Subject: Small vibrating ladybug toy

Hello,

We sell toys for children from six up and for cats, and want to add a vibrating bug: a thumb-sized, battery-driven ladybug that shakes itself along the floor on its legs. The owner switches it on by hand, puts it down and lets the cat or the other children chase it. We expect to sell 500,000 a year. It is a cheap product, bought on impulse, so every part has to earn its place.

It runs indoors on dry tiles, wood and laminate, and should crawl at 50 mm/s or more. It will run into walls and be batted over all the time. When it lands on its back it should be on its feet again within 30 seconds, without help. One battery should last at least half an hour, and it must be a type that any supermarket sells.

Over everything, feelers included, it may be 55 mm long, 17 mm wide and 22 mm high, and it must weigh less than 10 g. We want a bright spotted back in two colours that cannot rub off, and an outside that is soft where it meets walls and furniture.

Safety comes first. The toy must pass EN 71-1 and IEC 62115. The battery compartment may open only with a tool, and whatever fastens it must stay attached once undone, against a pull of 20 N. A fall of 1 m onto a hard floor must not set the battery free. Owners will change the battery themselves, so this should be easy with an ordinary small screwdriver.

How you make it, and where you buy what goes in it, is up to you.

Kind regards

---

**What the shaking has to do**

The toy may weigh 10 g; I aim for about 8.4 g, a weight of 0.082 N. To hop, it needs a shaking force well above that. To get off its side it needs several times its weight, because it can lie steady there and must be bounced over. The other hard case is a fall. A 2 g cell that drops 1 m and stops in 0.4 mm pushes on its door with 0.002 x 9.81 x 1 / 0.0004 = 49 N, so I take 50 N.

**Fitting cell and motor between the legs**

1. *Battery: one LR44 button cell.* An AAA cell alone weighs about 11 g. At 44.5 mm it would also bring battery and motor to some 61 mm end to end, against 55 mm allowed. The LR44 is 11.6 x 5.4 mm, weighs 2 g and is sold everywhere.

2. *The cell stands on edge.* Lying flat, it needs an 11.9 mm pocket, two 1.1 mm walls and a 1.7 mm leg on each side: 17.5 mm, over the 17 mm limit. On edge it fits a tub 11.1 mm wide. The price is a high tail and a door that hangs 2 mm below the belly.

3. *The motor lies along the body.* A 6 x 12 mm coreless motor measures 16.9 mm from terminals to weight. Across the toy, with walls, it would take 19 mm. Its axis is 8.6 mm above the floor, close to the estimated centre of gravity at 9.1 mm. The weight spins in the nose, so the front legs do the hopping.

4. *The weight is tungsten alloy.* It has 0.66 g about 0.97 mm off the axis, or 0.64 g mm. At 8,000 rpm (838 rad/s) that gives 0.45 N, 5.5 times the toy's weight. Steel of the same shape would give 0.20 N. Tungsten costs more, but this is where the righting comes from. Motor and weight are bought as one unit.

5. *The switch sits across the tub, between cell and motor.* Its knob comes out through the belly, which leaves the back unbroken. The knob ends 2.6 mm above the floor as moulded.

**A soft skin that is also the legs**

6. *One soft jacket forms back skin, rim, legs and feelers.* Separate leg strips would add parts and joints that a cat can pull apart. The jacket is moulded over the hard shell. Seven spots and a stripe of the shell stand through its 0.7 mm skin, which keys it and makes the pattern from two coloured plastics, with no paint to wear.

7. *Twelve legs, swept back.* Each row has six at 4.5 mm pitch, tapering from 1.7 to 1.3 mm. Their tips lie 3.5 mm behind the roots at the tail and up to 6 mm further forward. Pressed down, they bend and push the body ahead. The foot centres stand 13.6 mm apart.

8. *TPE of 85 Shore A.* I estimate that the toy sinks 0.4 mm on its legs and keeps 1.6 mm or more under chin, knob and door. At 80 Shore A the sink is nearer 0.6 mm, which leaves the running toy less room.

9. *A domed back and a rim 0.6 mm proud.* The dome gives the toy no flat to rest on. The rim meets walls before the hard head does, and covers the joint between shell and chassis.

**Keeping the cell in**

10. *The door has a tongue in front and one screw behind.* A second screw would add a part and a driving step to every toy. The tongue reaches 0.8 mm over the chassis floor. With the screw backed out 3.1 mm, the door slides about 1.0 mm to the rear, until it meets the cell, and drops away.

11. *The screw is captive.* Its 1.4 mm thread is driven once through a 1.15 mm hole in a 0.9 mm lip of the door. After that the 1.0 mm waist runs in the lip.

12. *The fall load splits almost evenly,* about 25 N each to tongue and screw. The tongue is weakest across its bevelled corner, 1.13 mm thick, which bends at 25 x 1.15 / (6.8 x 1.13² / 6) = 20 MPa; the screw's waist sees 25 / 0.785 = 32 MPa. The weak spot in the chassis is a strip of its floor, 1.8 x 1.1 mm, between the door and the knob's window.

13. *The cell comes out by hand.* Both contacts end above the door's seam, so with the door off the cell stands 2.3 mm out, bare on both faces, and can be pinched.

**Making 500,000 a year**

- Chassis, shell and door: clear ABS, injection moulded in two-plate moulds. Openings and raised spots follow the draw, so no slides are needed. One material lets shell and chassis be solvent-cemented.
- Jacket: TPE shot over the shell in a second mould. Each row of legs lies in one plane, so a side slide can form its outer half; the soft legs then peel out of the core.
- Contacts: 0.2 mm phosphor bronze from a progressive die, tumbled and nickel-plated. One shape serves both sides.
- Bought: cell, switch, motor with weight, captive screw and wire.

**Putting it together**

1. Mould the shell, then the jacket over it.
2. Press both contacts into the chassis from above.
3. Set the switch in, knob first, on a dab of epoxy at each end.
4. Bed the motor in epoxy in its cradles, weight forward.
5. Solder the three leads, press the two cell leads into their notches, and test-run the motor.
6. Cement the shell on; its ribs keep motor, switch and contacts down.
7. Push the cell in from below, hook in the door and drive the screw.
8. Test, switch off, and pack with the legs unloaded.

**Against the brief**

| Target | Verdict |
|---|---|
| 55 x 17 x 22 mm | Met: 48 x 15 x 19 mm |
| Under 10 g | Met: 8.4 g, of which 4.7 g is bought parts |
| 50 mm/s | To be tested; estimate 130 mm/s |
| On its feet within 30 s | Not yet met: estimate typically about 6 s, but I expect some tries to take over 30 s. Before release the tungsten weight must grow, and the nose with it within the 55 mm, until every timed try passes, which costs run time |
| Half an hour per battery | To be tested; an estimated 65 mAh / 95 mA = 0.7 h |
| Supermarket battery | Met: LR44 |
| Colours cannot rub off | Met: moulded in |
| Soft outside | Met at rim, feelers and legs; head, spots and stripe are bare ABS |
| Opens only with a tool | Met: cross-recess screw |
| Easy battery change | To be tested: one screw, but its recess is only 1.4 mm across |
| Fastener holds 20 N | Not yet met: 5 MPa in shear, but 20 / 0.50 = 40 MPa where the thread bears on the lip, roughly the yield of ABS. Before release the thread must overlap the lip further, without splitting it |
| 1 m fall | To be tested, with an eye on the floor strip |
| EN 71-1, IEC 62115 | To be tested |
| Cheap | Not costed; the tungsten weight is the part to watch |

Trade-offs I accept:

- Legs left standing under load for long will creep and lower the toy, hence the packing rule.
- Nothing is sealed against water.
- A supplier for a motor with this unbalance still has to be confirmed.

A seam prised open frees the button cell, so the shell's edge widens inward to give the cement a land of 0.85 mm all round. The shell's wall alone would leave only about 0.35 mm beside the switch and 0.2 mm at the tip of the nose. Pull and drop tests still have to prove the seam.

Two needs are still missed: getting up within 30 seconds every time, and holding the screw in the door against 20 N. Timed tries have to settle how large the tungsten weight and the nose must be, and driving trials how far the thread can overlap the lip. The model below still has the smaller weight and nose and the small overlap.

design.py (build123d, millimetres) builds the pieces and their assembly, and ends with product, the parts list, where each made piece names the folder of its shop programs. Its other words: bodies: what moves as one, the first standing still; joins: how the copies of a body hold; joints: a tree, each at 0 in the pose drawn; after: joints that move first; holds_by: the pair that keeps a setting, or hand, or load; lifted: off the floor for this move; flexible: thin and springy; stops: copies that meet at the end of a range; cables: drawn only; order: each copy with the way it comes from, and how far; show: about six seconds of the product at work; yearly: how many are made in a year; spec: the ratings, loads, sizes and flows of such a product.

FILE: design.py
import functools
import math

from build123d import *


LENGTH, WIDTH, HEIGHT = 45, 15, 15
BELLY = 4  # above the floor
TOP = BELLY + HEIGHT
WALL, RIB = 1.1, 1  # of chassis and door
DRAFT, RIB_DRAFT = 1, 0.6
PLAY, UNIT_PLAY = 0.1, 0.05  # a side, in moulded seats and inside bought units

# Back and head
RIM_Z, RIM_H, RIM_PROUD, RIM_R = 9.7, 2, 0.6, 0.9  # shell and chassis meet at RIM_Z
SKIN, SHELL_WALL = 0.7, 1
TAIL = (-12, 6.7, 8.7)  # x, half width, height above RIM_Z
BACK = [(-11, 6.75, 8.9), (-5.5, WIDTH / 2 - RIM_PROUD, TOP - RIM_Z), (0, 6.9, 8.9), (4.5, 6.8, 8.2),
        (8.5, 6.65, 7.2), (11, 6.5, 6.5), (13, 6.45, 7.1)]
HEAD = (15.4, 6.5, 7.6)
DOME_ANGLES = (20, 36, 50, 63, 75)
COLLAR_X, COLLAR_R = 11.2, 8  # the jacket's edge behind the head
SPOTS = [(-11.1, 4, 3.8, 1.6), (-0.8, 4.7, 1.4, 0.9), (7.2, 4.1, 2.1, 1.3)]  # x, y and half axes, seen from above
CROWN_X, CROWN_D = -0.9, 4.8  # the spot on the spine
STRIPE_FROM, STRIPE_W = -19.5, 1.3

LEG_PITCH, LEG_Y, LEG_SPLAY = 4.5, 6.25, 4
LEG_SWEEPS = (3.5, 4, 5, 6, 6, 5)  # tips behind their roots, tail to nose; as moulded, before the toy's weight bends them
LEG_ROOT_D, LEG_END_D, FOOT_D = 1.7, 1.3, 1.35
LEG_BEND_R, LEG_SUNK = 17, 0.9
LEG_PLANE = Plane((0, -LEG_Y, RIM_Z - RIM_H / 2), x_dir=(1, 0, 0), z_dir=(0, -1, math.tan(math.radians(LEG_SPLAY))))
ANTENNA = [(21.5, 0), (22.8, 0.4), (23.9, 1.8), (25.1, 3)]  # x, height above RIM_Z
ANTENNA_Y, ANTENNA_ROOT_D, ANTENNA_BALL_D = 2.5, 0.85, 0.85
ANTENNA_END_D = 0.65  # thick enough to fill

# LR44 cell to IEC 60086, on edge, negative cap toward -y
CELL_X, CELL_D, CELL_H, CELL_R = -10.15, 11.6, 5.4, 0.4
CAP_D, CAP_H, SEAL_D = 9.4, 0.3, 10.3
POCKET_D, HEADROOM = 11.9, 0.3

# Chassis and door
TUB_L, TUB_W, TUB_R, CORNER_R = 40.8, 11.1, 1.5, 0.3
TAIL_CORNER, NOSE_CORNER = (5, 2.8), (1.8, 1.8)
SEAM, DOOR_Z, RAMP_L, RAMP_ANGLE = 5.4, 2, 2.4, 20
TONGUE_L, TONGUE_W, TONGUE_H, FRONT_WALL = 0.8, 6.8, 1.1, 1.4
TAIL_PIN_X, PIN_Y, PIN_D, PIN_H, PIN_BOSS = -19.6, 4.5, 1.2, 1.3, 1.5
SOCKET_D, SOCKET_H = 3.2, 1.5
LAND = 0.85  # the shell's edge widens inward to cover so much of the chassis' edge all round, for the cement
FLOOR = BELLY + WALL
CELL_Z = DOOR_Z + WALL + CELL_D / 2
CELL_WALL_X = CELL_X + POCKET_D / 2 + WALL / 2
STEP_X = CELL_WALL_X + WALL / 2 + PLAY  # the belly begins here
TONGUE_X = STEP_X - PLAY - FRONT_WALL
DOOR_SLIDE = TONGUE_X - CELL_X - math.sqrt((CELL_D / 2) ** 2 - (CELL_Z - SEAM) ** 2)

# Captive door screw: its thread is driven once through the door's lip, which then runs on its waist
SCREW_X, SCREW_D, SCREW_L, SCREW_PITCH = -17.5, 1.4, 7, 0.45
SCREW_HEAD_D, SCREW_HEAD_H, WAIST_D, THREAD_L = 2.7, 0.6, 1, 3
RECESS_D, LIP_D, LIP_H, CLEAR_D, PILOT_D, BOSS_W = 3, 1.15, 0.9, 1.7, 1.1, 3.5
SEAT_Z = DOOR_Z + SCREW_HEAD_H + PLAY
BACK_OUT = SCREW_L - THREAD_L - LIP_H
PILOT_Z = SEAT_Z + LIP_H + THREAD_L + PLAY  # backed out, the tip is clear below the pilot hole

# Cell contacts, wholly inside the chassis: with the door off, the cell stands out bare and is pinched out
STRIP, BEND_R = 0.2, 0.5
CONTACT_Y, CONTACT_Z = 4.1, SEAM + 0.2  # back face and lower edge
CONTACT_W, CONTACT_H, SHOULDER = 7, 7.3, 1.2
BAR_W, BAR_H, LEAF_W, SLIT = 5.2, 0.9, 2, 0.4
ROOT_H, LEAF_ANGLE, NOSE_ANGLE, TIP_L = 1.2, 14, 45, 0.6
PRELOAD = 0.5  # the free leaf stands so much further in than the cell lets it
BARB, BARB_Z, BARB_L, BITE = 0.3, 2.1, 1.2, 0.15  # each barb bites into the end of its slot
SLOT_W, SLOT_H, SLOT_DEEP, GUIDE_L, GUIDE_GAP = 0.3, 2.8, 0.5, 1.7, 0.15
FUNNEL_W, FUNNEL_H, FUNNEL_L = 7.8, 1.5, 10.6  # bevels the guides' lower ends, to lead the cell in
SLOT_Z = CONTACT_Z + SHOULDER
LEAF_L = ((CONTACT_Y - CELL_H / 2 - STRIP - (2 * BEND_R + STRIP) * (1 - math.cos(math.radians(LEAF_ANGLE))))
          / math.sin(math.radians(LEAF_ANGLE)))

# Slide switch, across the tub
SWITCH_X, SWITCH_L, SWITCH_W, SWITCH_H, FRAME = -0.2, 8.5, 3.7, 3.5, 0.3
KNOB, KNOB_H = 1.5, 2.5
THROW, WINDOW_GAP = 2, 0.25
TERMINAL, TERMINAL_PITCH = (0.3, 0.6, 2.5), 2.5
POST_YS, POST_GAP = (3.2, 4.2), 0.15  # the shell's posts over its front corners
STOP_Y, STOP_H = 3.6, 2.5  # the chassis' ribs fore and aft of it

# Vibration motor, sold with its weight staked on
MOTOR_X, MOTOR_Z, MOTOR_D, MOTOR_L = 2.75, 8.6, 6, 12
NECK_D, NECK_L, SHAFT_D, SHAFT_L = 2.4, 1.1, 0.8, 9
LUG_Y, LUG_Z, LUG_D, LUG_L = 1.4, 1.4, 0.5, 0.8  # the motor's terminals
CRADLES, KEEPERS = (4.5, 9.5), (4.5, 13)  # ribs under the motor and over it
WEIGHT_X, WEIGHT_R, WEIGHT_L = 16.4, 2.9, 2.4
HUB_R = 1.3
NOTCH, NOTCH_L, DENT = 0.12, 1.2, 0.2  # a dent in the hub stakes the weight into a notch in the shaft
MOTOR_WALL_X = MOTOR_X + MOTOR_L + PLAY + WALL / 2
LEAD_D, LOOP_Z = 0.5, 14
CLIP_Y, CLIP_H = 3.6, 0.9  # notches in the cell wall hold the leads beside the cell's way

PINS = [(TAIL_PIN_X, 0), (MOTOR_WALL_X, -PIN_Y), (MOTOR_WALL_X, PIN_Y)]
PARTING = Plane.XY.offset(RIM_Z)
ON_BASE = (Align.CENTER, Align.CENTER, Align.MIN)


def rows(inset, last):
    """Sections of back and head, inset from the outside; both ends are domes, followed to the angle last."""
    def dome(x, half, high, angles):
        reach = math.copysign(LENGTH / 2 - RIM_PROUD - inset, x) - x
        return [(x + reach * math.sin(t), (half - inset) * math.cos(t), (high - inset) * math.cos(t))
                for t in map(math.radians, angles)]
    return [*dome(*TAIL, (last, *DOME_ANGLES[::-1])), *[(x, half - inset, high - inset) for x, half, high in BACK],
            *dome(*HEAD, (0, *DOME_ANGLES, last))]


@functools.cache
def hull(inset):
    """Back and head as one smooth body; what lies above RIM_Z is used."""
    with BuildPart() as body:
        for x, half, high in rows(inset, 85):
            with BuildSketch(Plane((x, 0, RIM_Z), x_dir=(0, 0, -1), z_dir=(1, 0, 0))):
                Ellipse(high, half)
        loft()
    return body.part


@functools.cache
def recess():
    """The room for the jacket's skin: spots, stripe and head stand through it."""
    with BuildPart() as zone:
        with BuildSketch(PARTING):
            with Locations((COLLAR_X + COLLAR_R / 2, 0)):
                Rectangle(LENGTH, 2 * WIDTH, align=(Align.MAX, Align.CENTER))
            with Locations((COLLAR_X + COLLAR_R, 0)):
                Circle(COLLAR_R, mode=Mode.SUBTRACT)
            for x, y, along, across in SPOTS:
                with Locations((x, y), (x, -y)):
                    Ellipse(along, across, mode=Mode.SUBTRACT)
            with Locations((CROWN_X, 0)):
                Circle(CROWN_D / 2, mode=Mode.SUBTRACT)
            SlotCenterPoint((0, 0), (STRIPE_FROM, 0), STRIPE_W, mode=Mode.SUBTRACT)
        extrude(amount=HEIGHT)
        add(hull(SKIN), mode=Mode.SUBTRACT)
    return zone.part


def outline():
    """The chassis seen from above."""
    x, y = TUB_L / 2, TUB_W / 2
    half = [(-x, y - TAIL_CORNER[1]), (TAIL_CORNER[0] - x, y), (x - NOSE_CORNER[0], y), (x, y - NOSE_CORNER[1])]
    with BuildSketch() as plan:
        Polygon(*[(u, -v) for u, v in half], *half[::-1], align=None)
        fillet(plan.vertices(), TUB_R)
    return plan.sketch


def tub(inset, bottom):
    """The drafted body that chassis and door share."""
    with BuildPart() as body:
        with BuildSketch(PARTING.reverse()):
            add(outline())
            if inset:
                offset(amount=-inset)
        extrude(amount=RIM_Z - bottom, taper=DRAFT)
        fillet(body.faces().sort_by(Axis.Z)[0].edges(), CORNER_R)
    return body.part


def rib(xs, ys, tip, root):
    """A drafted rib that spans xs and ys at its tip."""
    with BuildPart() as body:
        for z in (root, tip):
            grow = 2 * abs(z - tip) * math.tan(math.radians(RIB_DRAFT))
            with BuildSketch(Plane((sum(xs) / 2, sum(ys) / 2, z))):
                Rectangle(abs(xs[1] - xs[0]) + grow, abs(ys[1] - ys[0]) + grow)
        loft(ruled=True)
    return body.part


def cross_rib(x, thick, tip, root):
    return rib((x - thick / 2, x + thick / 2), (-WIDTH / 2, WIDTH / 2), tip, root)


def limb(path, root_d, end_d, ball_d):
    """A round, tapered limb with a ball at its tip."""
    across = (path % 0).cross(path @ 1 - path @ 0)
    with BuildPart() as body:
        for t in (k / 8 for k in range(9)):
            with BuildSketch(Plane(path @ t, x_dir=across, z_dir=path % t)):
                Circle((root_d + t * (end_d - root_d)) / 2)
        loft()
        with Locations(Plane(path @ 1, x_dir=across, z_dir=path % 1)):
            Sphere(ball_d / 2)
    return body.part


def antenna_path():
    with BuildLine(Plane.XZ.offset(ANTENNA_Y)) as path:
        Spline(*[(x, RIM_Z + high) for x, high in ANTENNA])
    return path.edge()


@functools.cache
def trim():
    """Rim, legs and antennae."""
    drop = (LEG_PLANE.origin.Z - FOOT_D / 2) / math.cos(math.radians(LEG_SPLAY))
    limbs = [limb(antenna_path(), ANTENNA_ROOT_D, ANTENNA_END_D, ANTENNA_BALL_D)]
    for k, sweep_back in enumerate(LEG_SWEEPS):
        x = (k - (len(LEG_SWEEPS) - 1) / 2) * LEG_PITCH
        with BuildLine(LEG_PLANE) as path:
            RadiusArc((x, LEG_SUNK), (x - sweep_back, -drop), LEG_BEND_R)
        limbs.append(limb(path.edge(), LEG_ROOT_D, LEG_END_D, FOOT_D))
    edge = [(x, half) for x, half, _ in rows(-RIM_PROUD, 90)]
    with BuildPart() as body:
        with BuildSketch(PARTING):
            with BuildLine():
                Spline(*edge, *[(x, -half) for x, half in edge[-2:0:-1]], periodic=True)
            make_face()
        extrude(amount=RIM_H / 2, both=True)
        fillet(body.edges().filter_by(Plane.XY), RIM_R)
        add(limbs)
        mirror(limbs, about=Plane.XZ)
        with BuildSketch(PARTING):  # the soft rim hugs the top of the chassis
            add(outline())
        extrude(amount=-RIM_Z, mode=Mode.SUBTRACT)
    return body.part


def make_jacket():
    with BuildPart() as jacket:
        add(hull(0))
        back = split(bisect_by=PARTING)
        add(recess(), mode=Mode.INTERSECT)
        add(trim() - back)
    return jacket.part


def make_shell():
    with BuildPart() as fittings:  # they trap motor, cell, switch and contacts, and take the pins and the cement
        with Locations((0, 0, RIM_Z)):
            Cylinder(LENGTH / 2, TOP - RIM_Z, align=ON_BASE)
        with BuildSketch(PARTING):  # what is left round this is the land
            add(outline())
            offset(amount=-LAND)
        extrude(amount=TOP - RIM_Z, taper=RIB_DRAFT, mode=Mode.SUBTRACT)
        for x in KEEPERS:
            add(cross_rib(x, RIB, MOTOR_Z + MOTOR_D / 3, TOP))
        with BuildSketch(Plane.YZ.offset(MOTOR_X)):
            with Locations((0, MOTOR_Z)):
                Circle(MOTOR_D / 2 + PLAY)
        extrude(amount=MOTOR_L, mode=Mode.SUBTRACT)
        add(cross_rib(CELL_X, RIB, CELL_Z + CELL_D / 2 + HEADROOM, TOP))
        post, rail = SWITCH_X + SWITCH_W / 2, CELL_X - CONTACT_W / 2
        for side in (-1, 1):
            add(rib((post - RIB, post), [side * y for y in POST_YS], FLOOR + SWITCH_H + POST_GAP, TOP))
            add(rib((rail, rail + RIB), (side * (CONTACT_Y - RIB), side * WIDTH), CONTACT_Z + CONTACT_H + PLAY, TOP))
        with Locations(*[(x, y, RIM_Z) for x, y in PINS]):
            Cone(SOCKET_D / 2, SOCKET_D / 2 + (TOP - RIM_Z) * math.tan(math.radians(DRAFT)), TOP - RIM_Z, align=ON_BASE)
        add(hull(SKIN + SHELL_WALL / 2), mode=Mode.INTERSECT)
    with BuildPart() as shell:
        add(hull(0))
        split(bisect_by=PARTING)
        add(recess(), mode=Mode.SUBTRACT)
        add(hull(SKIN + SHELL_WALL), mode=Mode.SUBTRACT)
        add(fittings.part)
        with BuildSketch(PARTING):
            with Locations(*PINS):
                Circle(PIN_D / 2 + PLAY)
        extrude(amount=SOCKET_H, mode=Mode.SUBTRACT)
    return shell.part


def door_opening():
    """What the chassis leaves free for the door, its tongue, the tip of its screw and the cell's way in."""
    with BuildPart() as room:
        with Locations((STEP_X, 0, 0)):
            for size in ((TUB_L, WIDTH, SEAM), (2 * WALL, TONGUE_W + 3 * PLAY, FLOOR + TONGUE_H + 3 * PLAY)):
                Box(*size, align=(Align.MAX, Align.CENTER, Align.MIN))
        with BuildSketch():
            SlotCenterPoint((SCREW_X + DOOR_SLIDE / 2, 0), (SCREW_X - DOOR_SLIDE, 0), CLEAR_D)
        extrude(amount=PILOT_Z)
        with BuildSketch(Plane.YZ.offset(CELL_X)):
            Polygon((-FUNNEL_W / 2, SEAM), (FUNNEL_W / 2, SEAM), (CELL_H / 2, SEAM + FUNNEL_H), (-CELL_H / 2, SEAM + FUNNEL_H),
                    align=None)
        extrude(amount=FUNNEL_L / 2, both=True)
    return room.part


def make_chassis():
    slot_end = CONTACT_W / 2 + BARB - BITE
    switch_back, switch_front = (SWITCH_X + way * (SWITCH_W / 2 + PLAY) for way in (-1, 1))
    with BuildPart() as fittings:
        add(cross_rib(CELL_WALL_X, WALL, RIM_Z, SEAM))
        add(cross_rib(MOTOR_WALL_X, WALL, RIM_Z, FLOOR))
        for x in CRADLES:
            add(cross_rib(x, RIB, RIM_Z, FLOOR))
        add(rib((switch_front, MOTOR_X - PLAY), (-TUB_W, TUB_W), FLOOR + STOP_H, FLOOR))
        add(rib((-TUB_L / 2, CELL_X - POCKET_D / 2), (-BOSS_W / 2, BOSS_W / 2), RIM_Z, SEAM))  # screw boss
        for side in (-1, 1):  # stops behind the switch, and guides for the cell and its contacts
            add(rib((CELL_WALL_X, switch_back), (side * STOP_Y, side * TUB_W), FLOOR + STOP_H, FLOOR))
            for end in (-1, 1):
                x = CELL_X + end * (slot_end - SLOT_DEEP)
                add(rib((x, x + end * GUIDE_L), (side * (CELL_H / 2 + GUIDE_GAP), side * TUB_W), SLOT_Z + SLOT_H, SEAM))
        for x, y in PINS:
            add(rib((x - PIN_BOSS / 2, x + PIN_BOSS / 2), (y - PIN_BOSS / 2, y + PIN_BOSS / 2), RIM_Z, FLOOR))
        add(tub(WALL / 2, BELLY), mode=Mode.INTERSECT)
        seats = ((MOTOR_D + 2 * PLAY, CRADLES[0] - RIB, CRADLES[-1] + RIB), (NECK_D + 4 * PLAY, CRADLES[-1], WEIGHT_X))
        for d, start, end in seats:
            with BuildSketch(Plane.YZ.offset(start)):
                with Locations((0, MOTOR_Z + d)):
                    SlotCenterToCenter(2 * d, d, rotation=90)
            extrude(amount=end - start, mode=Mode.SUBTRACT)
    with BuildPart() as chassis:
        add(tub(0, BELLY))
        add(tub(WALL, FLOOR), mode=Mode.SUBTRACT)
        add(fittings.part)
        add(door_opening(), mode=Mode.SUBTRACT)
        with BuildSketch(Plane.XY.offset(SLOT_Z)):  # slots for the contacts
            with Locations((CELL_X, 0)), GridLocations(0, 2 * CONTACT_Y - SLOT_W, 1, 2):
                Rectangle(2 * slot_end, SLOT_W)
        extrude(amount=SLOT_H, mode=Mode.SUBTRACT)
        with BuildSketch(Plane.XY.offset(BELLY)):  # window for the knob
            with Locations((SWITCH_X, 0)):
                RectangleRounded(KNOB + 2 * WINDOW_GAP, KNOB + THROW + 2 * WINDOW_GAP, CORNER_R)
        extrude(amount=WALL, mode=Mode.SUBTRACT)
        with Locations((CELL_WALL_X, 0, RIM_Z)), GridLocations(0, 2 * CLIP_Y, 1, 2):
            Box(2 * WALL, LEAD_D, 2 * CLIP_H, mode=Mode.SUBTRACT)
        with Locations((SCREW_X, 0, RIM_Z)):
            Hole(PILOT_D / 2)
        with Locations(PARTING), Locations(*PINS):
            Cylinder(PIN_D / 2, PIN_H, align=ON_BASE)
        chamfer(chassis.edges().group_by(Axis.Z)[-1], 2 * PLAY)
    return chassis.part


def tray(inset):
    """The door's body, with the ramp under its front edge."""
    front = Plane((STEP_X - PLAY, 0, SEAM), z_dir=(-1, 0, math.tan(math.radians(DRAFT))))
    ramp = Plane((STEP_X - RAMP_L, 0, DOOR_Z), z_dir=(-math.tan(math.radians(RAMP_ANGLE)), 0, 1))
    with BuildPart() as body:
        add(tub(inset, DOOR_Z + inset))
        split(bisect_by=Plane.XY.offset(SEAM), keep=Keep.BOTTOM)
        split(bisect_by=front.offset(inset * FRONT_WALL / WALL))
        split(bisect_by=ramp.offset(inset))
    return body.part


def make_door():
    with BuildPart() as boss:
        with BuildSketch(Plane.XY.offset(DOOR_Z)):
            with Locations((SCREW_X, 0)):
                Circle(RECESS_D / 2 + RIB)
                Rectangle(WIDTH, WIDTH, align=(Align.MAX, Align.CENTER))
        extrude(amount=SEAM - DOOR_Z, taper=DRAFT)
        add(tray(WALL / 2), mode=Mode.INTERSECT)
    with BuildPart() as door:
        add(tray(0))
        add(tray(WALL), mode=Mode.SUBTRACT)
        add(boss.part)
        with Locations(Plane((SCREW_X, 0, DOOR_Z), z_dir=(0, 0, -1))):
            CounterBoreHole(LIP_D / 2, RECESS_D / 2, SEAT_Z - DOOR_Z)
        with Locations((SCREW_X, 0, SEAT_Z + LIP_H)):  # room for the thread to back into
            Cylinder(CLEAR_D / 2, THREAD_L, align=ON_BASE, mode=Mode.SUBTRACT)
        with BuildSketch(Plane.XZ):  # the tongue hooks over the chassis floor; its bevel clears the cell
            root, tip, under = TONGUE_X, STEP_X + TONGUE_L, FLOOR + PLAY
            top, lead_in = under + TONGUE_H, CORNER_R / 2
            Polygon((root, under), (tip - lead_in, under), (tip, under + lead_in), (tip, top), (root + top - SEAM, top),
                    (root, SEAM), align=None)
        extrude(amount=TONGUE_W / 2, both=True)
    return door.part


def contact_frame():
    """The bar and the two barbed rails; their shoulders rest in the slots, and their tops are the solder tags."""
    x, inner = CONTACT_W / 2, LEAF_W / 2 + SLIT
    barb = [(x, BARB_Z), (x + BARB, BARB_Z + BARB_L / 2), (x + BARB, BARB_Z + BARB_L), (x, BARB_Z + BARB_L)]
    half = [(BAR_W / 2, 0), (BAR_W / 2, SHOULDER), (x, SHOULDER), *barb, (x, CONTACT_H), (inner, CONTACT_H), (inner, BAR_H)]
    return [*half, *[(-u, v) for u, v in half[::-1]]]


def make_contact():
    """Its back lies on z = 0; the leaf points along +y, and is drawn as the cell holds it."""
    with BuildPart() as contact:
        with BuildSketch():
            Polygon(*contact_frame(), align=None)
        extrude(amount=STRIP)
        with BuildSketch(Plane.YZ):
            with BuildLine():
                bar = Line((BAR_H, STRIP / 2), (ROOT_H, STRIP / 2))
                root = JernArc(bar @ 1, bar % 1, BEND_R + STRIP / 2, LEAF_ANGLE)
                leaf = PolarLine(root @ 1, LEAF_L, direction=root % 1)
                nose = JernArc(leaf @ 1, leaf % 1, BEND_R + STRIP / 2, -NOSE_ANGLE)
                PolarLine(nose @ 1, TIP_L, direction=nose % 1)
            trace(line_width=STRIP)
        extrude(amount=LEAF_W / 2, both=True)
    return contact.part


def weight_outline():
    with BuildSketch() as plan:
        Circle(WEIGHT_R)
        Rectangle(2 * WEIGHT_R, 2 * WEIGHT_R, align=(Align.CENTER, Align.MIN), mode=Mode.SUBTRACT)
        Circle(HUB_R)
        fillet(plan.vertices().filter_by_position(Axis.Y, -PLAY, PLAY), CORNER_R)
    return plan.sketch


def make_weight():
    """Tungsten heavy alloy: it shakes the toy hard enough to throw it off its side and back onto its feet."""
    with BuildPart() as weight:
        extrude(weight_outline(), WEIGHT_L)
        with Locations((0, 0, WEIGHT_L - SHAFT_L)):
            add(make_motor_shaft(), mode=Mode.SUBTRACT)
        with Locations((0, HUB_R, WEIGHT_L / 2)):
            Box(2 * HUB_R, 2 * DENT, NOTCH_L, mode=Mode.SUBTRACT)
    return weight.part


def make_motor():
    with BuildPart() as motor:
        Cylinder(MOTOR_D / 2, MOTOR_L, align=ON_BASE)
        Cylinder(NECK_D / 2, MOTOR_L + NECK_L, align=ON_BASE)
        with Locations((0, 0, WEIGHT_X + WEIGHT_L - MOTOR_X)):
            Hole((SHAFT_D + UNIT_PLAY) / 2, SHAFT_L)
        with Locations((-LUG_Y, LUG_Z, -LUG_L), (LUG_Y, LUG_Z, -LUG_L)):
            Cylinder(LUG_D / 2, LUG_L, align=ON_BASE)
    return motor.part


def make_motor_shaft():
    with BuildPart() as shaft:
        Cylinder(SHAFT_D / 2, SHAFT_L, align=ON_BASE)
        with Locations((0, SHAFT_D / 2, SHAFT_L - WEIGHT_L / 2)):
            Box(SHAFT_D, 2 * NOTCH, NOTCH_L, mode=Mode.SUBTRACT)
    return shaft.part

def make_switch():
    with BuildPart() as switch:
        Box(SWITCH_W, SWITCH_L, SWITCH_H, align=ON_BASE)
        fillet(switch.faces().sort_by(Axis.Z)[0].edges(), CORNER_R)
        with Locations((0, 0, SWITCH_H / 2)), GridLocations(0, SWITCH_L, 1, 2):  # the steel frame's edge stands out at each end
            Box(SWITCH_W - 2 * FRAME, FRAME, SWITCH_H - 2 * FRAME, mode=Mode.SUBTRACT)
        Box(KNOB + 2 * UNIT_PLAY, KNOB + THROW, SWITCH_H / 2, align=ON_BASE, mode=Mode.SUBTRACT)
        with Locations((0, 0, SWITCH_H)), GridLocations(0, TERMINAL_PITCH, 1, 3):
            Box(*TERMINAL, align=ON_BASE)
    return switch.part


def make_switch_knob():
    with BuildPart() as knob:
        with Locations((0, 0, -KNOB_H)):
            Box(KNOB, KNOB, KNOB_H + SWITCH_H / 2, align=ON_BASE)
    return knob.part

def make_cell():
    with BuildPart() as cell:
        Cylinder(CELL_D / 2, CELL_H - CAP_H, align=ON_BASE)
        fillet(cell.edges().filter_by(GeomType.CIRCLE), CELL_R)
        with Locations((0, 0, CELL_H - CAP_H)):  # the sealing ring lies in a groove round the cap
            Hole(SEAL_D / 2, CAP_H)
        Cylinder(CAP_D / 2, CELL_H, align=ON_BASE)
    return cell.part


def make_door_screw():
    with BuildPart() as screw:
        Cylinder(SCREW_HEAD_D / 2, SCREW_HEAD_H, align=ON_BASE)
        fillet(screw.edges().sort_by(Axis.Z)[-1], SCREW_HEAD_H / 2)
        with Locations((0, 0, SCREW_HEAD_H)), PolarLocations(0, 2, angular_range=180):
            Box(SCREW_D, SCREW_D / 4, 1.5 * SCREW_HEAD_H, mode=Mode.SUBTRACT)
        with Locations((0, 0, -SCREW_L)):
            Cylinder(WAIST_D / 2, SCREW_L, align=ON_BASE)
            Cylinder(SCREW_D / 2, THREAD_L, align=ON_BASE)
        chamfer(screw.edges().sort_by(Axis.Z)[0], SCREW_D / 4)
    return screw.part


def lead(colour, *stations):
    """A wire, soldered at both ends."""
    return {"d": LEAD_D, "finish": f"{colour} plastic", "through": [["frame", at, way] for at, way in stations]}


def from_contact(side):
    """From a contact's solder tag forward, beside the cell and through its notch in the cell wall."""
    tag = (CELL_X + CONTACT_W / 2, side * (CONTACT_Y - STRIP), CONTACT_Z + CONTACT_H - LEAD_D)
    return [(tag, (1, 0, -1)), ((CELL_WALL_X, side * CLIP_Y, RIM_Z - CLIP_H / 2), (1, 0, 0))]


def to_motor(side):
    """A slack loop over the switch, and down to one of the motor's terminals."""
    return [((SWITCH_X + SWITCH_W / 4, side * LUG_Y, LOOP_Z), (1, 0, 0)),
            ((MOTOR_X - LUG_L / 2, side * LUG_Y, MOTOR_Z + LUG_Z), (0, 0, -1))]


if __name__ == "__main__":
    contact = make_contact()
    on_motor = Location(Plane((MOTOR_X, 0, MOTOR_Z), x_dir=(0, 1, 0), z_dir=(1, 0, 0)))
    assembly = Compound(children=[
        Location() * make_chassis(),  # Chassis-1
        Location() * make_shell(),  # Shell-1
        Location() * make_jacket(),  # Jacket-1
        Location() * make_door(),  # Door-1
        Location((SCREW_X, 0, SEAT_Z), (180, 0, 0)) * make_door_screw(),  # Door screw-1
        Location((CELL_X, CELL_H / 2, CELL_Z), (90, 0, 0)) * make_cell(),  # Cell-1
        Location((CELL_X, CONTACT_Y, CONTACT_Z), (90, 0, 0)) * contact,  # Contact-1
        Location((CELL_X, -CONTACT_Y, CONTACT_Z), (-90, 0, 180)) * contact,  # Contact-2
        Location((SWITCH_X, 0, FLOOR)) * make_switch(),  # Switch-1
        Location((SWITCH_X, -THROW / 2, FLOOR)) * make_switch_knob(),  # Switch knob-1
        on_motor * make_motor(),  # Motor-1
        on_motor * Pos(0, 0, WEIGHT_X + WEIGHT_L - SHAFT_L - MOTOR_X) * make_motor_shaft(),  # Motor shaft-1
        on_motor * Pos(0, 0, WEIGHT_X - MOTOR_X) * make_weight(),  # Weight-1
    ])

SOLDER_Z = FLOOR + SWITCH_H + TERMINAL[2] - LEAD_D
UNSCREWED = round(360 * BACK_OUT / SCREW_PITCH)
CLEAR = "#bfe600 clear plastic"
MOTOR = "coreless DC vibration motor 6 x 12 with tungsten weight R2.9 x 2.4, 1.3 V 95 mA, 8000 rpm"
SWITCH = "slide switch SPDT 8.5 x 3.7 x 3.5, 2 mm travel, 0.3 A"
product = {
    "name": "Vibrating ladybug toy",
    "yearly": 500000,
    "pieces": {
        "Chassis": {"folder": "chassis", "material": "ABS", "finish": CLEAR},
        "Shell": {"folder": "shell", "material": "ABS", "finish": CLEAR},
        "Jacket": {"folder": "jacket", "material": "TPE", "finish": "#f590bb plastic"},  # 85 Shore A
        "Door": {"folder": "door", "material": "ABS", "finish": CLEAR},
        "Contact": {"folder": "contact", "material": "phosphor bronze", "finish": "nickel", "flexible": True},
        "Door screw": {"bought": "captive thread-forming screw 1.4 x 7, waist 1.0, thread 3 long, cross recess",
                       "finish": "zinc steel", "material": "steel", "grams": 0.08,
                       "threads": [{"male": True, "d": SCREW_D, "pitch": -SCREW_PITCH, "from": [0, 0, THREAD_L - SCREW_L],
                                    "to": [0, 0, -SCREW_L]}]},
        "Cell": {"bought": "LR44 alkaline button cell 1.5 V", "finish": "nickel", "material": "steel", "grams": 2},
        "Switch": {"bought": SWITCH, "finish": "nickel", "material": "steel", "grams": 0.3},
        "Switch knob": {"bought": SWITCH, "finish": "black plastic", "material": "acetal (POM)", "grams": 0.02},
        "Motor": {"bought": MOTOR, "finish": "nickel", "material": "steel", "grams": 1.6},
        "Motor shaft": {"bought": MOTOR, "finish": "steel", "material": "steel", "grams": 0.04},
        "Weight": {"bought": MOTOR, "finish": "steel", "material": "tungsten heavy alloy", "grams": 0.66},
    },
    "bodies": {"frame": ["Chassis-1"], "slider": ["Switch knob-1"], "rotor": ["Motor shaft-1", "Weight-1"],
               "screw": ["Door screw-1"], "door": ["Door-1"]},
    "joins": [["Jacket-1", "Shell-1", "overmould"], ["Shell-1", "Chassis-1", "glue"],  # solvent cement
              ["Contact-1", "Chassis-1", "press"], ["Contact-2", "Chassis-1", "press"],  # barbed
              ["Motor-1", "Chassis-1", "glue"],  # bedded in epoxy in both cradles, so that it cannot rattle
              ["Switch-1", "Chassis-1", "glue"],  # a dab of the same epoxy under each end, clear of the slider
              ["Weight-1", "Motor shaft-1", "stake"]],  # by the motor's maker
    "joints": [
        {"name": "switch", "type": "slide", "on": "frame", "moves": "slider", "at": [SWITCH_X, -THROW / 2, FLOOR],
         "axis": [0, 1, 0], "range": [0, THROW], "holds_by": ["Switch knob-1", "Switch-1"]},  # the switch's own detent
        {"name": "motor", "type": "hinge", "on": "frame", "moves": "rotor", "at": [MOTOR_X + MOTOR_L, 0, MOTOR_Z],
         "axis": [1, 0, 0]},
        # The screw backs out of the chassis until its thread meets the door's lip, and stays in the door
        {"name": "screw", "type": "screw", "on": "frame", "moves": "screw", "at": [SCREW_X, 0, SEAM], "axis": [0, 0, -1],
         "pitch": SCREW_PITCH, "range": [0, UNSCREWED], "lifted": True},
        # The door carries its screw back as far as the cell, which frees its tongue; the two then drop away together
        {"name": "door", "type": "slide", "on": "frame", "moves": "door", "at": [STEP_X, 0, SEAM], "axis": [-1, 0, 0],
         "range": [0, DOOR_SLIDE], "after": {"screw": UNSCREWED}, "holds_by": ["Door screw-1", "Door-1"]}],
    "stops": [{"joint": "switch", "at": at, "between": ["Switch knob-1", "Switch-1"]} for at in (0, THROW)]
    + [{"joint": "door", "at": DOOR_SLIDE, "between": ["Door-1", "Cell-1"]},
       {"joint": "screw", "at": UNSCREWED, "between": ["Door screw-1", "Door-1"]}],
    "cables": [  # plus contact to the switch's middle pin; its outer pin to the motor; minus contact to the motor
        lead("red", *from_contact(1), ((SWITCH_X, 0, SOLDER_Z), (1, -0.5, 0))),
        lead("red", ((SWITCH_X, TERMINAL_PITCH, SOLDER_Z), (0, 0, 1)), *to_motor(1)),
        lead("blue", *from_contact(-1), *to_motor(-1))],
    "order": [
        {"put": ["Chassis-1"]},
        {"put": ["Contact-1", "Contact-2"], "from": [0, 0, 1], "travel": 10},
        {"put": ["Switch-1", "Switch knob-1"], "from": [0, 0, 1], "travel": 12},
        {"put": ["Motor-1", "Motor shaft-1", "Weight-1"], "from": [0, 0, 1], "travel": 12},
        # The jacket is moulded round the shell, not slipped over it, and the leads are soldered before this step
        {"group": "back", "steps": [{"put": ["Shell-1"]}, {"put": ["Jacket-1"], "from": [0, 0, 1], "travel": 22}]},
        {"put": ["@back"], "from": [0, 0, 1], "travel": 20},
        {"put": ["Cell-1"], "from": [0, 0, -1], "travel": 18},
        {"put": ["Door-1"], "path": [[-TONGUE_L - PLAY, 0, 0], [0, 0, -10]]},
        {"put": ["Door screw-1"], "from": [0, 0, -1], "travel": 12}],
    "show": [{"move": {"switch": THROW}, "seconds": 0.8}, {"move": {"motor": 4320}, "seconds": 4.4, "steady": True},
             {"move": {"switch": 0}, "seconds": 0.8}],
    "spec": {"size": [48, WIDTH, TOP], "grams": 8.4, "volts": 1.5, "watts": 0.12, "run_hours": 0.7,  # 65 mAh at the motor's 95 mA
             "loads": [{"on": "Door-1", "newtons": 50, "way": [0, 0, -1], "at": [CELL_X, 0, DOOR_Z + WALL]}]},  # the cell's knock in a fall
}
